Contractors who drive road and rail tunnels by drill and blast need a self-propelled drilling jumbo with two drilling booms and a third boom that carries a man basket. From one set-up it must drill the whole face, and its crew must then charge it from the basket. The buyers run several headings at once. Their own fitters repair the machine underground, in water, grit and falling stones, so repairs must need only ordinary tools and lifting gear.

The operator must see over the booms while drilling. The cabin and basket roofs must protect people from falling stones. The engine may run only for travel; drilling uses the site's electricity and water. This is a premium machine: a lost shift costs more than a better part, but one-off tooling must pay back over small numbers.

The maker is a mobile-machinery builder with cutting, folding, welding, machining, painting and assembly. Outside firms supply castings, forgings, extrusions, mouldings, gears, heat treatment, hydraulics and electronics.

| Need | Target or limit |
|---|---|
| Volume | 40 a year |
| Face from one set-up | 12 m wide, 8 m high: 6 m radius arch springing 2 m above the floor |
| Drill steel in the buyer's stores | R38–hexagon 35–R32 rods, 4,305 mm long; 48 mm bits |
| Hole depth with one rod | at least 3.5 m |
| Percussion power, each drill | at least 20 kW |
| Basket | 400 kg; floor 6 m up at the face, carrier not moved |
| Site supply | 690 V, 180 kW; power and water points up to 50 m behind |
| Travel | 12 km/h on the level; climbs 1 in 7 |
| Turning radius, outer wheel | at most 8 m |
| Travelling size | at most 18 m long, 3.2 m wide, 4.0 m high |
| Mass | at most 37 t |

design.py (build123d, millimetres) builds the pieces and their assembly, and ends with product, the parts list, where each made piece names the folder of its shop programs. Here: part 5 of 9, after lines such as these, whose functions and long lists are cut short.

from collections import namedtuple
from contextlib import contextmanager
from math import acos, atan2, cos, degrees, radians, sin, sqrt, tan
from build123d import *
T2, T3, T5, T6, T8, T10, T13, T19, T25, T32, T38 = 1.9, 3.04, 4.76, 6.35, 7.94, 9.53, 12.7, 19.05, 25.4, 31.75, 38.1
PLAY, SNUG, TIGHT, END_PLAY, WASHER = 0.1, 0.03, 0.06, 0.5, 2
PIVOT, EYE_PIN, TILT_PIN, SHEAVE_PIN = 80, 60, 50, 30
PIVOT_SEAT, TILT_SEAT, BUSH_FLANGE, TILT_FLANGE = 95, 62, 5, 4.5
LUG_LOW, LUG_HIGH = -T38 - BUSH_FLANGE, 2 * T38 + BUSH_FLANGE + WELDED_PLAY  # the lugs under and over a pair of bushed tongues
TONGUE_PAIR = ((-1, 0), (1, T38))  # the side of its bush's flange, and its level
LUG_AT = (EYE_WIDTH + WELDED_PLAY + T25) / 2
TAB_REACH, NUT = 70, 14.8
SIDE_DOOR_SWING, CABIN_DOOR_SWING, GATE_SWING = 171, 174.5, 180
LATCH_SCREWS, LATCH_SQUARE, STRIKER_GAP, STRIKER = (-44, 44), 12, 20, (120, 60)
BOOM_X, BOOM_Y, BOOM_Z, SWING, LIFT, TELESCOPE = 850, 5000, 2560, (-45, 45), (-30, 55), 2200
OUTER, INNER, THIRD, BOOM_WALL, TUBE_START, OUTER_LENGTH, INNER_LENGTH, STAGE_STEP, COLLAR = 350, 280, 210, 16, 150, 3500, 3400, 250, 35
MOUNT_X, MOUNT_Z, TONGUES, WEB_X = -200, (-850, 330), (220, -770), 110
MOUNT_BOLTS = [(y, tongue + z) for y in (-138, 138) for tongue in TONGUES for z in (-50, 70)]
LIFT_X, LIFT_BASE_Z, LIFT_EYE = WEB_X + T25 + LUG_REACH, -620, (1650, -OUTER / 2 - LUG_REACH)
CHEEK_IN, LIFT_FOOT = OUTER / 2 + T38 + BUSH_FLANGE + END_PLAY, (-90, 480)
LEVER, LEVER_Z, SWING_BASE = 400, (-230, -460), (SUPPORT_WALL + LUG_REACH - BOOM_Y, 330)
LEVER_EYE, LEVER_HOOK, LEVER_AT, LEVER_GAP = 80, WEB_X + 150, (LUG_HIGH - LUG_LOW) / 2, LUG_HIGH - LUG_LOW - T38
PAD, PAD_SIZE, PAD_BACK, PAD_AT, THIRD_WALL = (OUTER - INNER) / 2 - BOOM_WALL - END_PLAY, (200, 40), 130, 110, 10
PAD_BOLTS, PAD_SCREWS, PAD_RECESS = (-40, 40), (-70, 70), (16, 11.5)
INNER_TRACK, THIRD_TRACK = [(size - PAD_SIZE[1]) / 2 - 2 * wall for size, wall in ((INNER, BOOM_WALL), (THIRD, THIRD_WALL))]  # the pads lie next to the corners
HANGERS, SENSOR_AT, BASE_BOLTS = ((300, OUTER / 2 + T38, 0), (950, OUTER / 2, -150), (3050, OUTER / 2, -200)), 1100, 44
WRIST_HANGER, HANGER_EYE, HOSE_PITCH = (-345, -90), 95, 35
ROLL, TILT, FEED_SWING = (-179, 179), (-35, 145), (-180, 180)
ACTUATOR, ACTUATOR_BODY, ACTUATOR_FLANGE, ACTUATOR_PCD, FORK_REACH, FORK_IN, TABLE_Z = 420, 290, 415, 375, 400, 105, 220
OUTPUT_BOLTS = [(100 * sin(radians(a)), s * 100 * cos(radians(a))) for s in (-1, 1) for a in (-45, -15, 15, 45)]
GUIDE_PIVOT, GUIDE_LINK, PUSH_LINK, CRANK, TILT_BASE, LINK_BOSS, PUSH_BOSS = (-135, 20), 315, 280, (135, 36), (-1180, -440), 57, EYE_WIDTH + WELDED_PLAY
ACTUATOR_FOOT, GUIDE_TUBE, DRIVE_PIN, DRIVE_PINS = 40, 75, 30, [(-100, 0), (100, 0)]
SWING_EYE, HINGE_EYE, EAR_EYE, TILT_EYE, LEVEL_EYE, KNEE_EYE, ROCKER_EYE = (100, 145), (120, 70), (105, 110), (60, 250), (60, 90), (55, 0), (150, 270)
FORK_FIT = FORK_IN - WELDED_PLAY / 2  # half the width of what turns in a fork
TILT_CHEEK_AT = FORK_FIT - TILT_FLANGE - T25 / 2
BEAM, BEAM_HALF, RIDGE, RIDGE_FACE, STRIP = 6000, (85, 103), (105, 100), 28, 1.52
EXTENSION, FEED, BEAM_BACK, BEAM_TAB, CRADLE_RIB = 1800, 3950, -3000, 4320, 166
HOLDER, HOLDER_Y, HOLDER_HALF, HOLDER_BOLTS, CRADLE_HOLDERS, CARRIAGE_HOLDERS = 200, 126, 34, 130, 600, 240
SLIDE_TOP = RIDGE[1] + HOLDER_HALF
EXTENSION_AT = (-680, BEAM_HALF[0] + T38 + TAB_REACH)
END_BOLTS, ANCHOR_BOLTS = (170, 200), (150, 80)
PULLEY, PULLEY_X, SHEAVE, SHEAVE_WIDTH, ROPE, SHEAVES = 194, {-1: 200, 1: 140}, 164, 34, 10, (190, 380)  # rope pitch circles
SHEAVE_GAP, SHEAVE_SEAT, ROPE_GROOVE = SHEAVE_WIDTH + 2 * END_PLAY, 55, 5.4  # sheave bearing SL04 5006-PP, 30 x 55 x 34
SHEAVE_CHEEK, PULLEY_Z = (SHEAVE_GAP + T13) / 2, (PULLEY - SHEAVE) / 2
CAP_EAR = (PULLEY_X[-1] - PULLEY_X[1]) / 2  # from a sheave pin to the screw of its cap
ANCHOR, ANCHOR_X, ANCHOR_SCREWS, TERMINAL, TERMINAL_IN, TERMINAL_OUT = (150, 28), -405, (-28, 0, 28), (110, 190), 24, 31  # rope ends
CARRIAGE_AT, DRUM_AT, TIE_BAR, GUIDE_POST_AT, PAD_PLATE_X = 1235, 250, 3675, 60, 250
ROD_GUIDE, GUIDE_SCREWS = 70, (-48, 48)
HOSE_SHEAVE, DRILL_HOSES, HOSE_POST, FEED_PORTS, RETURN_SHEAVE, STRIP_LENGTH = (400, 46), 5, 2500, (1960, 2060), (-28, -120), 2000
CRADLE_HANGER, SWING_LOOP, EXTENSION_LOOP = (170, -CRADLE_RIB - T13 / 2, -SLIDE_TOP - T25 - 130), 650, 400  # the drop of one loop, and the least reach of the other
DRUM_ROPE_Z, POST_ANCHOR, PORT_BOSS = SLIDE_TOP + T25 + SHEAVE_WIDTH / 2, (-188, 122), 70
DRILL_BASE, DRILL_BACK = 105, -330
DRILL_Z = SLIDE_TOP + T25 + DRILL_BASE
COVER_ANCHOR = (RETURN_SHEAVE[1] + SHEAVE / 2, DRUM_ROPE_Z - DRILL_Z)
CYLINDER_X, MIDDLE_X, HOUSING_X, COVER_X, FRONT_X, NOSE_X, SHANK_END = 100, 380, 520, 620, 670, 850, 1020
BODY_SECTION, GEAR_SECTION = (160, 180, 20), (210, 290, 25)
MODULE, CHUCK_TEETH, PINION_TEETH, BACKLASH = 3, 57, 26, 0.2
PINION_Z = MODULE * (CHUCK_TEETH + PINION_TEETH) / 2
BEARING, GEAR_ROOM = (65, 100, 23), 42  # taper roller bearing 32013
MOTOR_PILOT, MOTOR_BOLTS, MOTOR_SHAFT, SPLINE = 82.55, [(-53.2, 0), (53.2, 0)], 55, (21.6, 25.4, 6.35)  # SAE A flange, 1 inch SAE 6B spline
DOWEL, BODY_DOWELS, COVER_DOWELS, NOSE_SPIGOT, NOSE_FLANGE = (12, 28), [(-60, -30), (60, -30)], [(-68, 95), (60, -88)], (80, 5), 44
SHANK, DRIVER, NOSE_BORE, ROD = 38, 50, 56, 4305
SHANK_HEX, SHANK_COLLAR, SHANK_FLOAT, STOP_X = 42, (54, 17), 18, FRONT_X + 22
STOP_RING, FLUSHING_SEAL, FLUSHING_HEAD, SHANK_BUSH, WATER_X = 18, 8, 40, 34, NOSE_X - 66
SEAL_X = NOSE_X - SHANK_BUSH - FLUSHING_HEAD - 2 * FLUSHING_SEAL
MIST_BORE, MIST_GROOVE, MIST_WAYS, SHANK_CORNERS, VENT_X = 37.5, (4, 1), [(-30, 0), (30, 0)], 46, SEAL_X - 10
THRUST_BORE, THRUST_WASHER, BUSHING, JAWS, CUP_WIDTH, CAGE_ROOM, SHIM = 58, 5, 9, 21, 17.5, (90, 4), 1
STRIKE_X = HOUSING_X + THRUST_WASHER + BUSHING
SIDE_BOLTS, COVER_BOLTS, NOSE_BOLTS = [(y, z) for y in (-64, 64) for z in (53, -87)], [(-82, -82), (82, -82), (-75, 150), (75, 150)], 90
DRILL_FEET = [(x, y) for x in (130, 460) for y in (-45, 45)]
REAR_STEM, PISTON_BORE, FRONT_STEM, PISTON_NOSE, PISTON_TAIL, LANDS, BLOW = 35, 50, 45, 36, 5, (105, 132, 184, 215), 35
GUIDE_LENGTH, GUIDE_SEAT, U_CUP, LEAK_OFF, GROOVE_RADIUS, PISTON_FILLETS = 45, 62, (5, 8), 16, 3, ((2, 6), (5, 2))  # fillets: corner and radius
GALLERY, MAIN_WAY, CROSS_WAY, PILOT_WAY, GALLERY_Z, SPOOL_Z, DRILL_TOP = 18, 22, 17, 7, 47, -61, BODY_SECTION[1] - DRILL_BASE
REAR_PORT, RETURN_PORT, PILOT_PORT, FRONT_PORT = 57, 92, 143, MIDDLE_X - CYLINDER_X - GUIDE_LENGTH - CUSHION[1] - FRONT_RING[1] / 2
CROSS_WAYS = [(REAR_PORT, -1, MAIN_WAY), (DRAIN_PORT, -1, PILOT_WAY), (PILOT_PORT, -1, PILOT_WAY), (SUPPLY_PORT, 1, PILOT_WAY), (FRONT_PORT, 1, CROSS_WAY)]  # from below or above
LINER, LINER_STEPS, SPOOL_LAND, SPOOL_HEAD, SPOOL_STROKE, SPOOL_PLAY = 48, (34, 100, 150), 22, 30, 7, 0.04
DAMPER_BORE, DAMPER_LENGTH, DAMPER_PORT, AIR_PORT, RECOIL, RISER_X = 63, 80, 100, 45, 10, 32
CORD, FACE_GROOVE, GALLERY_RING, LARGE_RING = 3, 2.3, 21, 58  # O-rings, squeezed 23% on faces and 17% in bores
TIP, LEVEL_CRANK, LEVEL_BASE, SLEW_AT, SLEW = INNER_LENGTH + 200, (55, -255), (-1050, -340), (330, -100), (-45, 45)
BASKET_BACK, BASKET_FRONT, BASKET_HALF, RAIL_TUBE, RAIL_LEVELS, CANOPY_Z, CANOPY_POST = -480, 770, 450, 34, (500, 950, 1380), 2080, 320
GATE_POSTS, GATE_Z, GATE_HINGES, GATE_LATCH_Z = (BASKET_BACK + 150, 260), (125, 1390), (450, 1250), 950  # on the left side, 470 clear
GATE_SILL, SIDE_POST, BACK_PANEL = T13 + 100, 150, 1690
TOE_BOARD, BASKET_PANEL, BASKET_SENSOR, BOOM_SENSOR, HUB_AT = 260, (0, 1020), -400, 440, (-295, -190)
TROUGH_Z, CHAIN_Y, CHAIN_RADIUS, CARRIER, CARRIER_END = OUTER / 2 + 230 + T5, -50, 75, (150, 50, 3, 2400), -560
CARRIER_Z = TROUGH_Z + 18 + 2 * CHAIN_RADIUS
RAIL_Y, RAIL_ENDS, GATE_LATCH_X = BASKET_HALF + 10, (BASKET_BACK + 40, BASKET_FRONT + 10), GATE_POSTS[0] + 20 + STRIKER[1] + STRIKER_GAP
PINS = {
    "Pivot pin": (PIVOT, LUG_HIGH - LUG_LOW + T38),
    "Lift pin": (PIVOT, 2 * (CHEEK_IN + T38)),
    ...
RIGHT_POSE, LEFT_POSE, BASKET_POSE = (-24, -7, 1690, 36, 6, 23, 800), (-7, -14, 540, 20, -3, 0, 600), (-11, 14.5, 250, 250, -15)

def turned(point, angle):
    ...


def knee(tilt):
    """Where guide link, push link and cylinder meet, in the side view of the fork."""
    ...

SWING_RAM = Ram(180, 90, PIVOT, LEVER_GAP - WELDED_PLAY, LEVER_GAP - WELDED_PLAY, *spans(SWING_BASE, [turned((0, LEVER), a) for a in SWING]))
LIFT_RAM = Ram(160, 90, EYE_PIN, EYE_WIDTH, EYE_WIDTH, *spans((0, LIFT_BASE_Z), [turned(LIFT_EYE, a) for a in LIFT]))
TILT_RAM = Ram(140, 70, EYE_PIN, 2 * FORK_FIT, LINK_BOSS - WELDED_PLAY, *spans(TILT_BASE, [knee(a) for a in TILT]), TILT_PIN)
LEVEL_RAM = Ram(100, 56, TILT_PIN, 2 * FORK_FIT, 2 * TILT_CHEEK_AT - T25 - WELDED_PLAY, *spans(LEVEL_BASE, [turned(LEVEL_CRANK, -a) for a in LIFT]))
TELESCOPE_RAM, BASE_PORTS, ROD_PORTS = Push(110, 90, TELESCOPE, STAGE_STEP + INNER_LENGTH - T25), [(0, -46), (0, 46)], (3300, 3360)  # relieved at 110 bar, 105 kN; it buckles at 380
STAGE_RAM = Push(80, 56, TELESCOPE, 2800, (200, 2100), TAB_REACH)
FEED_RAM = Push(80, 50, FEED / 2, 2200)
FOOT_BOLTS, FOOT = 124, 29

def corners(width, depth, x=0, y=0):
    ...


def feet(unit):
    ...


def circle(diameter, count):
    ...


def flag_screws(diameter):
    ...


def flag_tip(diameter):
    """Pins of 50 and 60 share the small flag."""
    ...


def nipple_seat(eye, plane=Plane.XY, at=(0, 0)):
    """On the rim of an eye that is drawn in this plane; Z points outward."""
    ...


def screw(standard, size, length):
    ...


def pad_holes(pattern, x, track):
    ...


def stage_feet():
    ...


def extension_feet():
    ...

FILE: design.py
def make_bolt_m12x90():
    return screw("ISO4017", 12, 90)


def make_bolt_m16x45():
    return screw("ISO4017", 16, 45)


def make_bolt_m20x50():
    return screw("ISO4017", 20, 50)


def make_bolt_m24x70():
    return screw("ISO4017", 24, 70)


def make_button_screw_m6x16():
    return screw("ISO7380", 6, 16)


def make_button_screw_m8x16():
    return screw("ISO7380", 8, 16)


def make_cap_screw_m3x8():
    return screw("ISO4762", 3, 8)


def make_cap_screw_m12x35():
    return screw("ISO4762", 12, 35)


def make_cap_screw_m16x70():
    return screw("ISO4762", 16, 70)


def make_cap_screw_m20x65():
    return screw("ISO4762", 20, 65)


# Putting it together
X, Y, Z, ORIGIN = Vector(1, 0, 0), Vector(0, 1, 0), Vector(0, 0, 1), Vector(0, 0, 0)
ALONG_X = (0, 90, 0)
SIDES = ((1, "right"), (-1, "left"))
PLACES, BODIES, JOINS, JOINTS, LOOPS, STOPS, COUPLES, DRIVES, TOOLS, FLOWS, CABLES, BENCHES = {}, {}, [], [], [], [], [], [], [], [], [], [[]]


def step(names, way, travel=250, then=()):
    """The way out of its place, and the further moves that lead clear of the rig."""
    BENCHES[-1].append({"put": names, **({"path": [way.normalized() * travel, *then]} if then else {"from": way, "travel": travel})})


@contextmanager
def group(name, way, travel, then=()):
    """What is fitted within is built aside, and then put in as one."""
    BENCHES.append([])
    yield
    steps = BENCHES.pop()
    BENCHES[-1].append({"group": name, "steps": steps})
    step(["@" + name], way, travel, then)


def facing(at, way):
    """Z along the way, Y upward."""
    way = Vector(way).normalized()
    return Plane(at, x_dir=X if abs(way.Z) > 0.99 else Z.cross(way), z_dir=way).location


def handed(side, x=0, y=0, z=0):
    """A flat, level piece on the right, or turned over on the left."""
    return Location((side * x, y, z), (0, 90 - 90 * side, 0))


def about(side, x=0, y=0, z=0):
    """An upright piece on the right, or turned about on the left."""
    return Location((side * x, y, z), (0, 0, 90 - 90 * side))


def drive(joint, by, rated, peak, speed):
    """On cylinders "brake" stands for the holding valve, and in travel for the brakes of the axles"""
    DRIVES.append({"joint": joint.name, "by": by, "rated": rated, "peak": peak, "speed": speed, "brake": True})


class Link:
    """One body of the rig, and the frame in which its pieces are placed. Its joint has its name."""

    def __init__(self, name, frame=Location(), span=None):
        self.name, self.frame, self.span = name, frame, span
        BODIES.setdefault(name, [])

    def at(self, place):
        return Link(self.name, self.frame * (place if isinstance(place, Location) else Pos(place)), self.span)

    def point(self, at):
        return (self.frame * Pos(at)).position

    def way(self, direction):
        return (self.point(direction) - self.frame.position).normalized()

    def joint(self, kind, name, at, axis, span, now, move, **more):
        span = span and [end - now for end in span]
        JOINTS.append({"name": name, "type": kind, "on": self.name, "moves": name, "at": self.point(at), "axis": self.way(axis), **({"range": span} if span else {}), **more})
        return Link(name, self.frame * Pos(at) * move, span)

    def hinge(self, name, at, axis, span=None, now=0, **more):
        return self.joint("hinge", name, at, axis, span, now, Location(ORIGIN, axis, now), **more)

    def slide(self, name, at, axis, stroke, now=0, **more):
        return self.joint("slide", name, at, axis, (0, stroke), now, Pos(axis * now), **more)

    def stops(self, first, last=None):
        STOPS.extend({"joint": self.name, "at": end, "between": between} for end, between in zip(self.span, (first, last or first)))

    def moves(self, path):
        return [self.way(move) * move.length for move in path]

    def add(self, piece, place=ORIGIN, **joins):
        PLACES.setdefault(piece, []).append(self.at(place).frame)
        name = f"{piece}-{len(PLACES[piece])}"
        BODIES[self.name].append(name)
        for how, others in joins.items():
            JOINS.extend([name, other, how] for other in ([others] if isinstance(others, str) else others))
        return name

    def fit(self, piece, place=ORIGIN, way=Z, travel=250, then=(), **joins):
        name = self.add(piece, place, **joins)
        step([name], self.way(way), travel, self.moves(then))
        return name

    def screws(self, piece, points, way, then=()):
        step([self.add(piece, facing(point, way)) for point in points], self.way(way), int(piece.rpartition("x")[2]) + 5, self.moves(then))

    def screws_singly(self, piece, points, way, then=()):
        for point in points:
            self.screws(piece, [point], way, then)

    def screws_on_plastic(self, points, way):
        step([self.add("Body washer", facing(point, way)) for point in points], self.way(way), 20)
        self.screws("Button screw M8x16", [Vector(point) + way * WASHER for point in points], way)

    def pin(self, piece, at, way, toward, flag_then=(), then=()):
        """Its head is on the side of way; at its tip the flag points toward its screw in the lug."""
        diameter, grip = PINS[piece]
        tip = Plane(Vector(at) - way * grip / 2, x_dir=toward, z_dir=-way)
        self.fit(piece, Plane(tip.origin, x_dir=toward, z_dir=way).location, way, grip + 5, then)
        self.fit("Large flag" if diameter == PIVOT else "Small flag", tip.location, -way, 15, flag_then)
        heads = [tip.from_local_coords((*place, T10)) for place in flag_screws(diameter)]
        self.screws_singly("Bolt M12x30", sorted(heads, key=sum(flag_then, ORIGIN).dot), -way, flag_then)
        self.screws("Bolt M10x25", [tip.from_local_coords((*flag_tip(diameter), T10))], -way, flag_then)

    def sheave_pin(self, at, toward):
        grip = PINS["Sheave pin"][1]
        tip = Vector(at) - Y * grip / 2
        self.fit("Sheave pin", facing(tip, Y), Y, grip + 5)
        self.fit("Cap 30", Plane(tip, x_dir=toward, z_dir=-Y).location, -Y, 15)
        self.screws("Bolt M12x30", [tip - Y * T6], -Y)
        self.screws("Button screw M8x16", [tip - Y * T6 + toward * CAP_EAR], -Y)

    def nipple(self, *seat):
        self.at(nipple_seat(*seat).location).fit("Grease nipple", ORIGIN, Z, 15)

    def mount(self, piece, at, way, wall, then=(), moving=(), clear=()):
        """A fitting on the outside of a wall, with its moving part if it has one, screwed from behind."""
        step([self.add(piece, facing(at, way)), *moving], self.way(way), 60, self.moves(clear))
        self.screws("Bolt M8x35" if wall >= T19 else "Button screw M8x16", [Vector(at) - way * wall], -way, then)

    def unit(self, piece, unit, level, bolt, foot, then=(), bolts_then=()):
        name = self.fit(piece, (*unit[0], level), Z, 12, then)
        self.screws_singly(bolt, [(*place, level + foot) for place in feet(unit)], Z, bolts_then)
        return name

    def route(self, *points):
        """Points (x, y, z) or (x, y, z, direction) at which a cable or hose is held on this body."""
        return [(self, self.point(point[:3]), self.way(point[3]) if len(point) > 3 else None) for point in points]

    def lugs(self, place, on):
        """A pair of cylinder lugs, standing along X with their pin along Z."""
        for s in (-1, 1):
            self.at(place).fit("Cylinder lug", Z * s * LUG_AT, X, 100, weld=on)


def fit_ram(name, kind, ram, parent, base, child, end, axis, way, pins=()):
    """A cylinder between a pin of the parent and a pin of the child; the axis is the parent's. Its eyes come bushed, with grease nipples."""
    a, b, pin_axis = parent.point(base), child.point(end), parent.way(axis)
    barrel = parent.hinge(f"{name} barrel", base, axis)
    barrel.frame = Plane(a, x_dir=b - a, z_dir=(b - a).cross(pin_axis)).location
    rod = barrel.slide(f"{name} rod", X * ram.closed, X, ram.stroke, (b - a).length - ram.closed)
    pair = [barrel.add(f"{kind} barrel"), rod.add(f"{kind} rod")]
    step(pair, way, 500)
    rod.stops(pair)
    LOOPS.append({"between": [rod.name, child.name], "at": b, "axis": pin_axis})
    for point, (piece, link, toward) in zip((a, b), pins):
        Link(link.name).pin(piece, point, pin_axis, link.way(toward))
    return pair, barrel


def fit_push(kind, fixed, moving, out, way, travel, then=()):
    """A bolted cylinder along the X of fixed, its rod so far out and screwed into the moving link."""
    pair = [fixed.add(f"{kind} barrel"), Link(moving.name, fixed.frame).add(f"{kind} rod", X * out)]
    step(pair, fixed.way(way), travel, then)
    moving.stops(pair)
    return pair


def four_sides(link, x, half):
    return [link.at(Rot(90 * k, 0, 0) * Pos(x, 0, half)) for k in range(4)]


def fit_tail_pads(tube_link, size, track):
    for face in four_sides(tube_link, PAD_AT, size / 2):
        step([face.add("Wear pad", Y * s * track) for s in (-1, 1)], face.way(Z), 40)
        face.screws("Button screw M8x16", [(*place, PAD - PAD_RECESS[1]) for place in pad_holes(PAD_SCREWS, 0, track)], Z)


def fit_pads(tube_link, size, length, track):
    for face in four_sides(tube_link, length - PAD_BACK, -size / 2):
        top, level = face.way(Z).Z < -0.5, abs(face.way(Z).Z) > 0.5
        for s in (-1, 1):
            face.fit("Wear pad", (0, s * track, BOOM_WALL), X, PAD_BACK + PAD_SIZE[0] / 2 + 16, [Y * s * 300] * level)
        face.screws("Bolt M12x30", [(*place, 0) for place in pad_holes(PAD_BOLTS, 0, track)], -Z, [Z * -130, Y * 300] * (top and size == OUTER))


def end_bolts(link, piece, x, spacing, way):
    for s in (-1, 1):
        link.screws(piece, [(x, y, z) for y, z in corners(*spacing) if y * s > 0], way, [Y * s * 120])


def base_bolts(link, x):
    end_bolts(link, "Bolt M12x45", x, (BASE_BOLTS, BASE_BOLTS), -X)


def boom_base(name, front, x, hand, lever_z, angle, torques):
    """Mounting plate, swing link and swing cylinder; hand is the side of the lever."""
    base = front.at(Location((x, BOOM_Y, BOOM_Z), (0, 0, 90)))
    swing = base.hinge(f"{name} swing", ORIGIN, Z, SWING, angle)
    with group(f"{name} mounting", base.way(X), 400):
        plate = base.fit("Mounting plate", X * MOUNT_X)
        for z in [tongue + lug for tongue in TONGUES for lug in (LUG_LOW, LUG_HIGH)]:
            base.fit("Mounting lug", Z * z, X, weld=plate)
    base.screws("Bolt M24x70", [(MOUNT_X, *place) for place in MOUNT_BOLTS], X)
    foot, eye = (SWING_BASE[0], hand * SWING_BASE[1], lever_z), (0, hand * LEVER, lever_z)
    pair, barrel = fit_ram(swing.name, "Swing", SWING_RAM, base, foot, swing, eye, Z * -hand, Y)
    if x:
        base.pin("Pivot pin", foot, Z, -X, [Y * hand * -90, Z * -10, X * 200, Z * -200])
    else:
        base.pin("Pivot pin", foot, -Z, -X, [Y * 160], [Z * -50, X * 250, Y * -240, Z * 1300])
    with group(f"{name} swing link", base.way(X), 600):
        web = swing.fit("Swing web", X * WEB_X)
        swing.lugs(Location((LIFT_X, 0, LIFT_BASE_Z), (90, 0, 0)), web)
        cheeks = [swing.fit("Swing cheek", Y * s * (CHEEK_IN + T38 / 2), Y * s, weld=web) for s in (-1, 1)]
        swing.fit("Swing rib", (WEB_X + T25, 0, LIFT_BASE_Z + 90), X, weld=[web, *cheeks])
        tongues = []
        for z, pair_from_web in zip(TONGUES, (TONGUE_PAIR, TONGUE_PAIR[::-1])):
            seat = [web, *cheeks]
            for s, up in pair_from_web:
                seat = swing.fit("Swing tongue", Z * (z + up), -X, weld=seat)
                tongues.append((z + up, s, seat))
        for s in (-1, 1):
            swing.fit("Swing lever", Location((0, 0, lever_z + s * LEVER_AT), (90 - 90 * hand, 0, 0)), -X, weld=[web, *cheeks])
        for z, s, tongue in tongues:
            swing.fit("Pivot bush", facing(Z * (z + s * T38 / 2), Z * -s), Z * s, 60, press=tongue)
            swing.nipple(SWING_EYE, Plane.XY.offset(z))
    for z, way in zip(TONGUES, (Z, -Z)):
        base.pin("Pivot pin", Z * (z + (LUG_LOW + LUG_HIGH) / 2), way, -X, [X * -100])
    swing.pin("Pivot pin", eye, Z, X)
    drive(swing, pair, *torques, 8)
    return base, swing, barrel


def outer_boom(lift, piece):
    outer = lift.at(X * TUBE_START)
    shell = outer.fit(piece)
    outer.fit("Outer end plate", ORIGIN, -X, weld=shell)
    outer.fit("Outer collar", X * OUTER_LENGTH, X, weld=shell)
    lugs = [lift.fit("Lift lug", (LIFT_EYE[0], s * LUG_AT, LIFT_EYE[1]), -Z, weld=shell) for s in (-1, 1)]
    for s, x in zip((-1, 1), LIFT_FOOT):
        lift.fit("Lug saddle", (LIFT_EYE[0] + x + s * T25 / 2, 0, -OUTER / 2), -Z, weld=[shell, *lugs])
        outer.fit("Boom doubler", (2400, s * (OUTER + T10) / 2, 0), Y * s, weld=shell)
    return outer, shell, [lift.fit("Boom ear", Y * s * (OUTER + T38) / 2, Y * s, weld=shell) for s in (-1, 1)]


def fit_bushes(link, piece, eye, at, thickness, cheeks):
    for s, cheek in zip((-1, 1), cheeks):
        link.fit(piece, facing(Y * s * (at + thickness / 2), Y * -s), Y * s, 60, press=cheek)
        link.nipple(eye, Plane.XZ.offset(-s * at))

def fit_link_bushes(link, half, seats):
    for s, seat in zip((-1, 1), seats):
        link.fit("Link bush", facing(Y * s * half, Y * -s), Y * s, 80, press=seat)
    link.at(facing(ORIGIN, Y)).nipple((GUIDE_TUBE / 2, 0))


def fit_inclinometer(link, x, z, travel=60):
    link.fit("Inclinometer", (x, 0, z), Z, travel)
    link.screws("Button screw M8x16", [(x, y, z + 8) for y in (-40, 40)], Z)


def fit_hub(link):
    link.mount("Sensor hub", (HUB_AT[0], -FORK_IN - T25, HUB_AT[1]), -Y, T25)


def hang_boom(swing, lift, side=1):
    swing.pin("Lift pin", X * LIFT_X, Y * -side, -X)
    pair, barrel = fit_ram(lift.name, "Lift", LIFT_RAM, swing, (LIFT_X, 0, LIFT_BASE_Z), lift, (LIFT_EYE[0], 0, LIFT_EYE[1]), -Y, lift.way(X - Z * 0.5), (("Eye pin", swing, -X), ("Eye pin", lift, Z)))
    drive(lift, pair, 200000, 250000, 6)  # 245 to 260 kNm near level; 145 at full lift, where the load asks 90
    return barrel


def fit_actuator(fixed, moving):
    """A slew drive standing on the XY plane of fixed; moving has Z on the same axis."""
    pair = [fixed.add("Actuator housing"), moving.add("Actuator shaft")]
    step(pair, fixed.way(Z))
    fixed.screws("Cap screw M20x65", [(*place, ACTUATOR_FOOT) for place in circle(ACTUATOR_PCD, 8)], Z, [Z * 400])
    drive(moving, pair, 24000, 29000, 15)  # 80 cm3 at 210 bar gives 267 Nm, and 29 kNm through 130:1 at 84%; 26 l/min


def side_view(point):
    x, z = tuple(point)[:2]
    return Vector(x, 0, z)


def heading(span):
    return degrees(atan2(span.Y, span.X))


def build_wrist(name, flange, roll_now, tilt_now, swing_now):
    roll = flange.hinge(f"{name} roll-over", ORIGIN, X, ROLL, roll_now)
    fork = roll.at(X * (ACTUATOR + FORK_REACH))
    tilt = fork.hinge(f"{name} feed tilt", ORIGIN, Y, TILT, tilt_now)
    guide_angle = heading(knee(tilt_now) - Vector(*GUIDE_PIVOT))
    guide = fork.hinge(f"{name} guide link", side_view(GUIDE_PIVOT), -Y, None, guide_angle)
    push = guide.hinge(f"{name} push link", X * GUIDE_LINK, -Y, None, heading(turned(CRANK, -tilt_now) - knee(tilt_now)) - guide_angle)
    table = tilt.at(Z * (TABLE_Z + T25))
    slew = table.hinge(f"{name} feed swing", ORIGIN, Z, FEED_SWING, swing_now)
    fit_actuator(flange.at(Plane.YZ.location), roll.at(Plane.YZ.location))
    with group(f"{name} fork", fork.way(X), 1000):
        base = roll.fit("Fork base", X * ACTUATOR)
        cheeks = [fork.fit("Fork cheek", Y * s * (FORK_IN + T25 / 2), Y * s, weld=base) for s in (-1, 1)]
        fork.fit("Hose hanger", Pos(WRIST_HANGER[0], -FORK_IN - T25, WRIST_HANGER[1]) * about(-1), -Y, weld=cheeks[0])
        fit_hub(fork)
    roll.screws("Cap screw M20x65", [(ACTUATOR + T38, *place) for place in OUTPUT_BOLTS], X)
    with group(f"{name} guide", fork.way(X), 500):
        boss = guide.fit("Guide tube", facing(Y * -FORK_FIT, Y))
        links = [guide.fit("Guide link", Y * s * (LINK_BOSS + T19) / 2, Y * s, weld=boss) for s in (-1, 1)]
        fit_bushes(guide.at(X * GUIDE_LINK), "Knee bush", KNEE_EYE, (LINK_BOSS + T19) / 2, T19, links)
        fit_link_bushes(guide, FORK_FIT, (boss, boss))
    fork.pin("Tilt pin", side_view(GUIDE_PIVOT), Y, -X)
    with group(f"{name} push", fork.way(X - Z), 500):
        boss = push.fit("Push boss", facing((PUSH_LINK, -PUSH_BOSS / 2, 0), Y))
        links = [push.fit("Push link", Y * s * (PUSH_BOSS + T25) / 2, Y * s, weld=boss) for s in (-1, 1)]
        fit_link_bushes(push.at(X * PUSH_LINK), PUSH_BOSS / 2 + T25, [[boss, link] for link in links])
    with group(f"{name} tilt bracket", tilt.way(Z), 400):
        plate = tilt.fit("Actuator table", Z * TABLE_Z)
        fit_bushes(tilt, "Tilt bush", TILT_EYE, TILT_CHEEK_AT, T25, [tilt.fit("Tilt cheek", Y * s * TILT_CHEEK_AT, -Z, weld=plate) for s in (-1, 1)])
    fork.pin("Tilt pin", ORIGIN, Y, -X)
    tilt.pin("Crank pin", side_view(CRANK), Y, Z)
    LOOPS.append({"between": [push.name, tilt.name], "at": tilt.point(side_view(CRANK)), "axis": tilt.way(Y)})
    pair, barrel = fit_ram(tilt.name, "Tilt", TILT_RAM, fork, side_view(TILT_BASE), push, ORIGIN, -Y, fork.way(-Z), (("Tilt pin", fork, X), ("Eye pin", push, X)))
    drive(tilt, pair, 23000, 29000, 10)  # 25 to 58 kNm by angle and direction, but 20 pulling in the last 5 degrees
    fit_actuator(table, slew)
    return slew, fork, table, barrel


def fit_holder(link, x, side, level):
    """A slide holder with its slide piece, on an upper (level 1) or lower (-1) ridge."""
    holder = link.at(Location((x, side * HOLDER_Y, level * RIDGE[1]), (0, 0, 90 - 90 * side)))
    with group(f"slide {len(PLACES.get('Slide holder', [])) + 1}", holder.way(Y), 200):
        holder.fit("Slide holder")
        holder.fit("Slide piece", ORIGIN, -Y, 60)
    holder.screws("Bolt M12x90", [(s * HOLDER_BOLTS / 2, 0, -level * HOLDER_HALF) for s in (-1, 1)], Z * -level, [Y * 100])


def fit_dowels(drill, part, x, places, way):
    step([drill.add("Dowel", Location((x - DOWEL[1] / 2, *place), ALONG_X), press=part) for place in places], drill.way(way), 30)


def build_drill(name, drill):
    chuck = drill.hinge(f"{name} rotation", ORIGIN, X)
    pinion = drill.hinge(f"{name} pinion", (HOUSING_X, 0, PINION_Z), X)
    piston = drill.slide(f"{name} percussion", X * -BLOW, X, BLOW, BLOW, holds_by="load")
    spool = drill.slide(f"{name} spool", (CYLINDER_X, 0, SPOOL_Z), X, SPOOL_STROKE, SPOOL_STROKE, holds_by="load")
    damper = drill.slide(f"{name} damper", X * -RECOIL, X, RECOIL, RECOIL, holds_by="load")
    on = lambda x, way=1: Location((x, 0, 0), (0, 90 * way, 0))
    gear_x = COVER_X - GEAR_ROOM / 2
    housing = drill.fit("Gear housing", X * HOUSING_X)
    fit_dowels(drill, housing, HOUSING_X, BODY_DOWELS, -X)
    fit_dowels(drill, housing, COVER_X, COVER_DOWELS, X)
    drill.fit("Pinion bearing", Pos(0, 0, PINION_Z) * on(COVER_X - GEAR_ROOM, -1), X, press=housing)
    drill.fit("Bearing cup", on(COVER_X - GEAR_ROOM, -1), X, press=housing)
    small = pinion.fit("Pinion", on(gear_x - HOUSING_X), X)
    # Taper roller bearings come apart: each ring is pressed onto its own seat, so that no pressing force passes the rollers
    with group(f"{name} chuck", drill.way(X), 250):
        wheel = chuck.fit("Chuck", on(gear_x), X)
        chuck.fit("Driver", on(gear_x), X, press=wheel)
        for s in (-1, 1):
            chuck.fit("Bearing cone", on(gear_x + s * GEAR_ROOM / 2, s), X * s, 40, press=wheel)
    motor = [drill.add("Rotation motor", (HOUSING_X, 0, PINION_Z)), pinion.add("Rotation motor shaft")]
    step(motor, drill.way(-X))
    drill.screws("Cap screw M12x35", [(HOUSING_X - 14, y, PINION_Z) for y, _ in MOTOR_BOLTS], -X)
    with group(f"{name} gear cover", drill.way(X), 250):
        cover = drill.fit("Gear cover", X * COVER_X, X)
        drill.fit("Bearing shim", on(COVER_X + BEARING[2]), -X, 40)
        drill.fit("Bearing cup", on(COVER_X), -X, 40, press=cover)
        drill.fit("Pinion bearing", Pos(0, 0, PINION_Z) * on(COVER_X), -X, 40, press=cover)
    drill.screws("Cap screw M16x70", [(FRONT_X, *place) for place in COVER_BOLTS], X)
    shank = chuck.fit("Shank adapter", on(STRIKE_X), X)
    chuck.fit("Rotation bushing", on(HOUSING_X + THRUST_WASHER), -X)
    drill.hinge(f"{name} thrust washer", X * HOUSING_X, X).fit("Thrust washer", on(0), -X)
    with group(f"{name} front head", drill.way(X), 400):
        head = drill.fit("Front head", on(FRONT_X))
        drill.fit("Stop ring", on(STOP_X), -X, press=head)
        for piece, x in (("Flushing seal", 0), ("Flushing head", FLUSHING_SEAL), ("Flushing seal", FLUSHING_SEAL + FLUSHING_HEAD)):
            drill.fit(piece, on(SEAL_X + x), X)
        drill.fit("Shank bush", on(NOSE_X - SHANK_BUSH), X, press=head)
    drill.screws("Cap screw M16x70", [(FRONT_X + NOSE_FLANGE, *place) for place in corners(NOSE_BOLTS, NOSE_BOLTS)], X)
    anchor = drill.at(facing((FRONT_X, *COVER_ANCHOR), X))
    with group(f"{name} drum rope at the drill", anchor.way(Z), 60):
        anchor.fit("Rope terminal", Z * -TERMINAL_IN)
        anchor.fit("Rope nut", ORIGIN, -Z, 60)
    with group(f"{name} stabiliser", drill.way(-X), 300):
        middle, seat = drill.fit("Intermediate part", X * MIDDLE_X), damper.at(on(HOUSING_X - DAMPER_LENGTH))
        with group(f"{name} damper piston", drill.way(X), 150):
            buffer = seat.fit("Damper piston")
            seat.fit("Damper ring", Z * 15, -Z, 30)
            seat.fit("Large ring", Z * (DAMPER_LENGTH - 15), Z, 30)
        drill.fit("Small plug", (MIDDLE_X + DAMPER_PORT, 0, DRILL_TOP), Z, 20)
        fit_dowels(drill, middle, MIDDLE_X, BODY_DOWELS, -X)
    drill.fit("Gallery ring", Pos(0, 0, GALLERY_Z) * on(MIDDLE_X + FACE_GROOVE / 2), -X)
    with group(f"{name} percussion unit", drill.way(-X), 300):
        cylinder = drill.fit("Drill cylinder", X * CYLINDER_X)
        fit_dowels(drill, cylinder, CYLINDER_X, BODY_DOWELS, -X)
        hammer = piston.fit("Impact piston", on(CYLINDER_X), X, 400)
        for end, s, face in (("Rear", -1, CYLINDER_X), ("Front", 1, MIDDLE_X)):
            drill.fit(f"{end} piston guide", on(face - s * GUIDE_LENGTH, s), X * s, press=cylinder)
            drill.fit(f"{end} piston seal", on(face - s * U_CUP[1], s), X * s)
        stop = drill.fit("Spool stop", Pos(0, 0, SPOOL_Z) * on(CYLINDER_X + LINER_STEPS[2]), -X)
        with group(f"{name} valve", drill.way(-X), 200):
            liner = drill.fit("Valve liner", Pos(0, 0, SPOOL_Z) * on(CYLINDER_X))
            valve = spool.fit("Valve spool", on(0), X)
        drill.fit("Liner spacer", Pos(0, 0, SPOOL_Z) * on(CYLINDER_X + LINER_STEPS[0], -1), -X)
        for x, level, diameter in CROSS_WAYS:
            drill.fit("Small plug" if diameter == PILOT_WAY else "Large plug", facing((CYLINDER_X + x, 0, DRILL_TOP if level > 0 else -DRILL_BASE), Z * level), Z * level, 20)
    for piece, z in (("Gallery ring", GALLERY_Z), ("Large ring", SPOOL_Z)):
        drill.fit(piece, Pos(0, 0, z) * on(CYLINDER_X - FACE_GROOVE / 2), -X)
    back = drill.fit("Back head", ORIGIN, -X)
    step([drill.add("Side bolt", facing((0, *place), -X)) for place in SIDE_BOLTS], drill.way(-X), 560)
    drill.fit("Accumulator", (RISER_X, 0, DRILL_TOP), Z, 60)
    for x, z in ((CYLINDER_X + RETURN_PORT, SPOOL_Z), (MIDDLE_X + DAMPER_PORT, 0)):
        drill.fit("Accumulator", facing((x, -BODY_SECTION[0] / 2, z), -Y), -Y, 60)
    COUPLES.append({"follows": pinion.name, "drive": chuck.name, "ratio": -CHUCK_TEETH / PINION_TEETH, "between": [small, wheel]})
    piston.stops([hammer, back], [hammer, shank])
    spool.stops([valve, liner], [valve, stop])
    damper.stops([buffer, middle], [buffer, housing])
    inlet, chamber, outlet = (drill.point(at) for at in ((5, 0, SPOOL_Z), (CYLINDER_X + REAR_PORT, 0, -28), (CYLINDER_X + RETURN_PORT, BODY_SECTION[0] / 2 - 5, SPOOL_Z)))
    for start, end, open_at in ((inlet, chamber, 0), (chamber, outlet, -SPOOL_STROKE)):
        FLOWS.append({"of": "oil", "bar": 235, "in": start, "out": end, "open": {spool.name: open_at}, "shut": {spool.name: -SPOOL_STROKE - open_at}, "bore": 4})
    FLOWS.append({"of": "water", "bar": 16, "in": drill.point((WATER_X, 40, 0)), "out": drill.point(X * (NOSE_X + 20)), "bore": 3})
    FLOWS.append({"of": "air", "bar": 3, "in": drill.point((MIDDLE_X + AIR_PORT, BODY_SECTION[0] / 2 - 5, 0)), "out": drill.point((VENT_X, 0, -42)), "bore": 0.5})
    DRIVES.append({"joint": chuck.name, "by": motor, "rated": 625, "peak": 635, "speed": 1680})  # 290 Nm through 57:26
    return chuck


def fit_end_plate(end, piece, way):
    """An end plate of the beam, with its cheeks and a rope's end, which its nuts tension; X of end points away from the beam."""
    plate = end.fit(piece, about(way))
    cheeks = [end.fit("Pulley cheek", Y * s * SHEAVE_CHEEK, X, weld=plate) for s in (-1, 1)]
    end.fit("Rope terminal", facing((T19 + TERMINAL_OUT, 0, SHEAVE / 2), -X), -X)
    for k in (0, 1):
        end.fit("Rope nut", facing((T19 + k * NUT, 0, SHEAVE / 2), X), X)
    return cheeks


def fit_rod_guide(link, x):
    guide = link.fit("Rod guide", Plane((x, 0, DRILL_Z), x_dir=Y, z_dir=X).location, -X)
    link.screws("Button screw M8x16", [(x - BUSH_FLANGE, y, DRILL_Z) for y in GUIDE_SCREWS], -X)
    return guide


def fit_sheave(link, piece, place, way):
    seat, face = link.at(place), Z * -SHEAVE_WIDTH / 2
    wheel = seat.hinge(f"sheave {len(PLACES.get('Sheave outer ring', [])) + 1}", ORIGIN, Z)
    with group(f"{wheel.name} with its bearing", link.way(way), 250):
        rim = wheel.fit(piece)
        step([wheel.add("Sheave outer ring", face, press=rim), seat.add("Sheave inner ring", face)], seat.way(Z), 60)


def build_feed(name, slew, out):
    cradle = slew.at(Z * (ACTUATOR + T25 + SLIDE_TOP))
    beam = cradle.slide(f"{name} feed extension", X * BEAM_BACK, X, EXTENSION, out)
    carriage = beam.slide(f"{name} drill feed", X * CARRIAGE_AT, X, FEED)
    block = beam.slide(f"{name} sheave block", X * FEED_RAM.closed, X, FEED / 2, FEED / 2)
    drum = beam.slide(f"{name} hose drum", X * DRUM_AT, X, FEED / 2)
    steady = drum.at(X * TIE_BAR)
    rear, nose, drill = beam.at(about(-1)), beam.at(X * BEAM), carriage.at((DRILL_BACK, 0, DRILL_Z))
    with group(f"{name} cradle", cradle.way(Z), 400):
        deck = slew.fit("Cradle deck", Z * ACTUATOR)
        ribs = [slew.fit("Cradle rib", (0, s * CRADLE_RIB, ACTUATOR), -Z, weld=deck) for s in (-1, 1)]
        cradle.fit("Hose hanger", Pos(*CRADLE_HANGER) * about(-1), -Y, weld=ribs[0])
    slew.screws("Bolt M20x50", [(*place, ACTUATOR + T25) for place in OUTPUT_BOLTS], Z)
    for x in (-CRADLE_HOLDERS, CRADLE_HOLDERS):
        fit_holder(cradle, x, 1, -1)
    with group(f"{name} feed", cradle.way(-Y), 600):
        profile = beam.fit("Feed beam")
        for start in range(0, BEAM, STRIP_LENGTH):
            turns = (((0, 0, 0), 0), ((180, 0, 0), 0), ((0, 180, 0), STRIP_LENGTH), ((0, 0, 180), STRIP_LENGTH))
            step([beam.add("Wear strip", Location((start + x, 0, 0), turn)) for turn, x in turns], beam.way(X), BEAM - start + 50)
        with group(f"{name} feed cylinder", beam.way(-X), 4800):
            stem = block.fit("Block nose")
            for s in (-1, 1):
                cheek = block.fit("Block cheek", Y * s * SHEAVE_CHEEK, Y * s, weld=stem)
                block.fit("Block shoe", facing((sum(SHEAVES) / 2, s * (SHEAVE_GAP / 2 + T13), 0), Y * -s), Y * s, press=cheek)
            for x, toward in zip(SHEAVES, (-X, X)):
                fit_sheave(block, "Rope sheave", facing(X * x, Y), Z)
                block.sheave_pin(X * x, toward)
            feed_pair = fit_push("Feed", beam, block, FEED / 2, -X, 100)
        with group(f"{name} trolleys", beam.way(Z), 300):
            trolley = drum.fit("Trolley plate", Z * SLIDE_TOP)
            slider = steady.fit("Trolley plate", Z * SLIDE_TOP, weld=[drum.fit("Tie bar", (0, y, SLIDE_TOP), -Z, weld=trolley) for y in (-24, 24)])
            steady.fit("Guide post", (GUIDE_POST_AT, 0, DRILL_Z), weld=slider)
            guide = fit_rod_guide(steady, GUIDE_POST_AT)
            seat = steady.at((*RETURN_SHEAVE, SLIDE_TOP + T25))
            seat.fit("Sheave sleeve")
            fit_sheave(seat, "Rope sheave", Z * SHEAVE_WIDTH / 2, Z)
            seat.fit("Rope keeper", Z * (SHEAVE_WIDTH + END_PLAY))
            seat.screws("Bolt M12x55", [Z * (SHEAVE_WIDTH + END_PLAY + T5)], Z)
            for k, z in enumerate(hose_levels(), 1):
                drum.hinge(f"{name} hose sheave {k}", ORIGIN, Z).fit("Hose sheave", Z * z)
            drum.fit("Drum axle", Z * (SLIDE_TOP + T25))
            drum.screws("Bolt M16x45", [Z * SLIDE_TOP], -Z)
        with group(f"{name} carriage", beam.way(Z), 400):
            carriage.fit("Drill carriage", Z * SLIDE_TOP)
            anchor = carriage.at((ANCHOR_X, 0, SLIDE_TOP - ANCHOR[1] / 2))
            anchor.fit("Rope anchor", ORIGIN, -Z)
            anchor.screws("Bolt M12x45", [(x, 0, ANCHOR[1] / 2 + T25) for x in ANCHOR_SCREWS], Z)
            for s in (-1, 1):
                with group(f"{name} {'pull' if s > 0 else 'return'} rope end", anchor.way(X * s), 60):
                    anchor.fit("Rope terminal", facing(X * s * (ANCHOR[0] / 2 - TERMINAL_IN), X * s), X * s)
                    anchor.fit("Rope nut", facing(X * s * ANCHOR[0] / 2, X * s), X * -s, 60)
            with group(f"{name} rock drill", drill.way(Z), 300):
                chuck = build_drill(name, drill)
            drill.screws("Bolt M16x45", [(*place, -DRILL_BASE - T25) for place in DRILL_FEET], -Z)
        for link, x in ((drum, 0), (steady, 0), (carriage, -CARRIAGE_HOLDERS), (carriage, CARRIAGE_HOLDERS)):
            for s in (-1, 1):
                fit_holder(link, x, s, 1)
        for end, piece, way in ((rear, "Feed rear plate", -1), (nose, "Feed front plate", 1)):
            with group(f"{name} {piece.lower()}", end.way(X), 200):
                cheeks = fit_end_plate(end, piece, way)
                if end is nose:
                    end.fit("Pad plate", X * PAD_PLATE_X, X, weld=cheeks)
                    fit_rod_guide(end, 0)
            end_bolts(end, "Bolt M12x45", T19, END_BOLTS, X)
            if end is rear:
                base_bolts(beam, -T19)
            fit_sheave(end, "End pulley", facing((PULLEY_X[way], 0, PULLEY_Z), Y), -Z)
            end.sheave_pin((PULLEY_X[way], 0, PULLEY_Z), X * way)
        nose.fit("Rock pad", X * (PAD_PLATE_X + T13), X)
        nose.screws("Bolt M12x30", [(PAD_PLATE_X, y, 90) for y in (-52, 52)], -X, [Z * 150])
        steel = (("Coupling sleeve", -80, 200), ("Drill rod", 0, ROD), ("Button bit", ROD - 70, 200))
        sleeve, _, bit = [chuck.fit(piece, Location((SHANK_END + x, 0, 0), ALONG_X), X, travel) for piece, x, travel in steel]
        with group(f"{name} hose anchor", beam.way(-Y), 200):
            upright = beam.fit("Hose post", X * HOSE_POST, -Y, weld=beam.fit("Beam anchor", Pos(HOSE_POST, -BEAM_HALF[0], 0) * about(-1)))
            step([beam.add("Hose union", facing((HOSE_POST, *place), X), weld=upright) for place in union_places()], beam.way(X), 60)
        beam.screws("Bolt M12x55", [(x, -BEAM_HALF[0] - T38, z) for x, z in corners(*ANCHOR_BOLTS, HOSE_POST)], -Y)
        post = beam.at(facing((HOSE_POST, *POST_ANCHOR), X))
        with group(f"{name} drum rope at the post", post.way(Z), 80):
            post.fit("Rope terminal", Z * -TERMINAL[0] / 2)
            post.fit("Rope nut", Z * T13 / 2, -Z, 90)
        post.fit("Rope nut", Z * (-T13 / 2 - NUT), -Z, 60)
        with group(f"{name} anchor", beam.way(Y), 200):
            anchor = beam.fit("Beam anchor", (BEAM_TAB + T38 / 2, BEAM_HALF[0], 0))
            beam.fit("Rod tab", Location((BEAM_TAB, EXTENSION_AT[1], 0), (-90, 0, 0)), Y, weld=anchor)
        beam.screws("Bolt M12x55", [(x, BEAM_HALF[0] + T38, z) for x, z in corners(*ANCHOR_BOLTS, BEAM_TAB + T38 / 2)], Y)
    for x in (-CRADLE_HOLDERS, CRADLE_HOLDERS):
        fit_holder(cradle, x, -1, -1)
    pair = fit_push("Extension", cradle.at((*EXTENSION_AT, 0)), beam, out, -X, 30, [cradle.way(Y) * 400])
    cradle.screws("Bolt M16x45", [(*place, FOOT - SLIDE_TOP) for place in extension_feet()], Z, [Z * 500])
    drive(beam, pair, 39000, 65000, 200)
    STOPS.append({"joint": carriage.name, "at": FEED, "between": [sleeve, guide]})
    drive(carriage, feed_pair, 23000, 30000, 65)
    for follower, ratio in ((block, -0.5), (drum, 0.5)):
        COUPLES.append({"follows": follower.name, "drive": carriage.name, "ratio": ratio, "cable": True})
    TOOLS.append({"on": bit, "at": chuck.point(X * (SHANK_END + ROD + 40)), "payload_kg": 40})
    return cradle, beam, carriage, block, drum, steady, drill


def build_drill_boom(name, side, front, pose):
    swing_now, lift_now, out, *wrist_now, extension = pose
    base, swing, swing_barrel = boom_base(name, front, side * BOOM_X, side, LEVER_Z[0], swing_now, (116000, 152000))
    lift = swing.hinge(f"{name} lift", X * LIFT_X, -Y, LIFT, lift_now)
    inner = lift.slide(f"{name} telescope", X * (TUBE_START + STAGE_STEP), X, TELESCOPE, out)
    with group(f"{name} boom", lift.way(X), 500):
        outer, shell, ears = outer_boom(lift, "Outer tube")
        for (x, y, z), seat in zip(HANGERS, (ears[side < 0], shell, shell)):
            outer.fit("Hose hanger", Pos(x, -side * y, z) * about(-side), Y * -side, weld=seat)
        fit_bushes(lift, "Pivot bush", EAR_EYE, (OUTER + T38) / 2, T38, ears)
        with group(f"{name} inner boom", lift.way(X), OUTER_LENGTH + 50):
            core = inner.fit("Inner tube")
            inner.fit("Actuator table", Plane.YZ.offset(INNER_LENGTH).location, X, weld=core)
            fit_tail_pads(inner, INNER, INNER_TRACK)
            drive(inner, fit_push("Telescope", outer.at(X * T25), inner, out, -X, INNER_LENGTH + 100), 54000, 105000, 200)
        base_bolts(outer, 0)
        fit_pads(outer, OUTER, OUTER_LENGTH, INNER_TRACK)
        fit_inclinometer(outer, SENSOR_AT, OUTER / 2)
    lift_barrel = hang_boom(swing, lift, side)
    slew, fork, table, tilt_barrel = build_wrist(name, inner.at(X * (INNER_LENGTH + T25)), *wrist_now)
    feed = build_feed(name, slew, extension)
    lay_boom_lines(side, front, base, swing, swing_barrel, lift_barrel, tilt_barrel, outer, inner, fork, table, *feed)


def build_basket(basket):
    floor = basket.fit("Basket floor")
    basket.fit("Toe board", ORIGIN, X, 1300, weld=floor)
    rows = ((GATE_POSTS[0],) * 2, (SIDE_POST, GATE_POSTS[1]), (BASKET_FRONT - 110,) * 2)
    spots = [(x, s * (BASKET_HALF - 27)) for row in rows for s, x in zip((-1, 1), row)] + [(BASKET_FRONT - 27, y) for y in (-160, 160)]
    posts = [basket.fit("Basket post", (*spot, T13), weld=floor) for spot in spots]
    for z in RAIL_LEVELS:
        basket.fit("Basket rail", Z * z, Z, 1000, weld=posts[:1] + posts[2:])
        basket.fit("Corner rail", Z * z, Y, weld=posts[1])
    side, inside = basket.at(Rot(0, 0, -90)), 47 - BASKET_HALF
    side.fit("Door striker", Location((inside - T5, GATE_LATCH_X - STRIKER_GAP - STRIKER[1] / 2, GATE_LATCH_Z), (90, 0, 0)), X, weld=posts[1])
    with hang_door("basket gate", side, posts[3], "Basket gate", inside, GATE_POSTS[1] - 25, GATE_HINGES, 1, 1, GATE_SWING) as (gate, _):
        face = Plane((inside, GATE_LATCH_X, GATE_LATCH_Z), x_dir=Y, z_dir=X)
    fit_latch(gate, face, T5)
    masts = [basket.fit("Canopy post", (BASKET_BACK + 50, s * (CANOPY_POST - 30), T13), weld=floor) for s in (-1, 1)]
    arms = [basket.fit("Canopy arm", (BASKET_BACK - 150, s * (CANOPY_POST - 30), CANOPY_Z - 40), weld=mast) for s, mast in zip((-1, 1), masts)]
    roof = basket.fit("Canopy", (BASKET_BACK - 200, 0, CANOPY_Z), weld=arms)
    basket.fit("Canopy fascia", (BASKET_BACK - 150, 0, CANOPY_Z), -X, weld=[roof, *arms])
    basket.fit("Basket back", X * (BASKET_BACK + 10), -X, weld=[floor, *masts])
    fit_inclinometer(basket, BASKET_SENSOR, T13, 1500)
    basket.mount("Basket panel", (BASKET_BACK + 10, *BASKET_PANEL), X, T3, clear=[Z * 600, X * 1500])
    basket.mount("Stop button", (BASKET_BACK + 10, 0, 1250), X, T3)
    TOOLS.append({"on": floor, "at": basket.point((150, 0, T13)), "payload_kg": 400})


def build_basket_boom(front):
    swing_now, lift_now, first, second, slew_now = BASKET_POSE
    base, swing, swing_barrel = boom_base("basket", front, 0, 1, LEVER_Z[1], swing_now, (55000, 77000))  # its valve section is limited to 100 bar, and relieved at 140
    lift = swing.hinge("basket lift", X * LIFT_X, -Y, LIFT, lift_now)
    middle = lift.slide("basket telescope", X * (TUBE_START + STAGE_STEP), X, TELESCOPE, first)
    third = middle.slide("basket second stage", X * STAGE_STEP, X, TELESCOPE, second)
    tip = third.at(X * TIP)
    level = tip.hinge("basket level", ORIGIN, Y, LIFT, lift_now)
    table = level.at(side_view(SLEW_AT) + Z * T25)
    slew = table.hinge("basket slew", ORIGIN, Z, SLEW, slew_now)
    with group("basket boom", lift.way(X), 500):
        outer, shell, ears = outer_boom(lift, "Basket outer tube")
        bridges = [outer.fit("Trough bridge", (x, 0, OUTER / 2), weld=shell) for x in (600, 1900, 3250)]
        outer.fit("Hose trough", (500, 0, TROUGH_Z), weld=bridges)
        fit_bushes(lift, "Pivot bush", EAR_EYE, (OUTER + T38) / 2, T38, ears)
        with group("middle stage", lift.way(X), OUTER_LENGTH):
            sleeve = middle.fit("Middle tube")
            middle.fit("Middle end plate", ORIGIN, -X, weld=sleeve)
            collar = middle.fit("Middle collar", X * (INNER_LENGTH - T25), X, weld=sleeve)
            middle.fit("Rod tab", (INNER_LENGTH - T25, 0, OUTER / 2 + TAB_REACH), weld=collar)
            with group("third stage", lift.way(X), INNER_LENGTH + 50):
                core = third.fit("Third tube")
                third.fit("Tip plate", X * INNER_LENGTH, X, weld=core)
                for s in (-1, 1):
                    tip.fit("Tip cheek", Y * s * (FORK_IN + T25 / 2), Y * s, weld=core)
                bracket = tip.fit("Carrier bracket", Y * CHAIN_Y, weld=core)
                tip.fit("Carrier arm", (CARRIER_END - CARRIER[3], CHAIN_Y, CARRIER_Z), weld=bracket)
                fit_hub(tip)
                fit_tail_pads(third, THIRD, THIRD_TRACK)
                drive(third, fit_push("Telescope", middle.at(X * T25), third, second, -X, INNER_LENGTH + 100), 54000, 105000, 200)
            base_bolts(middle, 0)
            fit_pads(middle, INNER, INNER_LENGTH, THIRD_TRACK)
            fit_tail_pads(middle, INNER, INNER_TRACK)
        fit_pads(outer, OUTER, OUTER_LENGTH, INNER_TRACK)
        stage = outer.at((TELESCOPE_RAM.closed - STAGE_RAM.closed, 0, OUTER / 2 + TAB_REACH))
        drive(middle, fit_push("Stage", stage, middle, first, -X, 4200), 54000, 105000, 200)
        outer.screws("Bolt M16x45", [(*place, OUTER / 2 + FOOT) for place in stage_feet()], Z, [Z * 100])
        fit_inclinometer(outer, BOOM_SENSOR, OUTER / 2)
    lift_barrel = hang_boom(swing, lift)
    with group("levelling bracket", level.way(X), 500):
        plate = level.fit("Actuator table", side_view(SLEW_AT))
        fit_bushes(level, "Tilt bush", LEVEL_EYE, TILT_CHEEK_AT, T25, [level.fit("Level cheek", Y * s * TILT_CHEEK_AT, -Z, weld=plate) for s in (-1, 1)])
    tip.pin("Tilt pin", ORIGIN, Y, -X)
    pair, level_barrel = fit_ram(level.name, "Level", LEVEL_RAM, tip, side_view(LEVEL_BASE), level, side_view(LEVEL_CRANK), -Y, tip.way(-Z), (("Tilt pin", tip, X), ("Crank pin", level, Z)))
    # The controller holds the floor level by the basket's inclinometer, checks it against the boom's and this cylinder's stroke,
    # and stops the boom at 4 degrees of tilt
    drive(level, pair, 20000, 30000, 10)
    fit_actuator(table, slew)
    basket = slew.at(Z * ACTUATOR)
    with group("basket", Z, 400):
        build_basket(basket)
    basket.screws("Bolt M20x50", [(*place, T13) for place in OUTPUT_BOLTS], Z, [Z * (TOE_BOARD + 40), X * -800])
    lay_basket_lines(front, base, swing, swing_barrel, lift_barrel, level_barrel, outer, stage, middle, tip, table, basket)
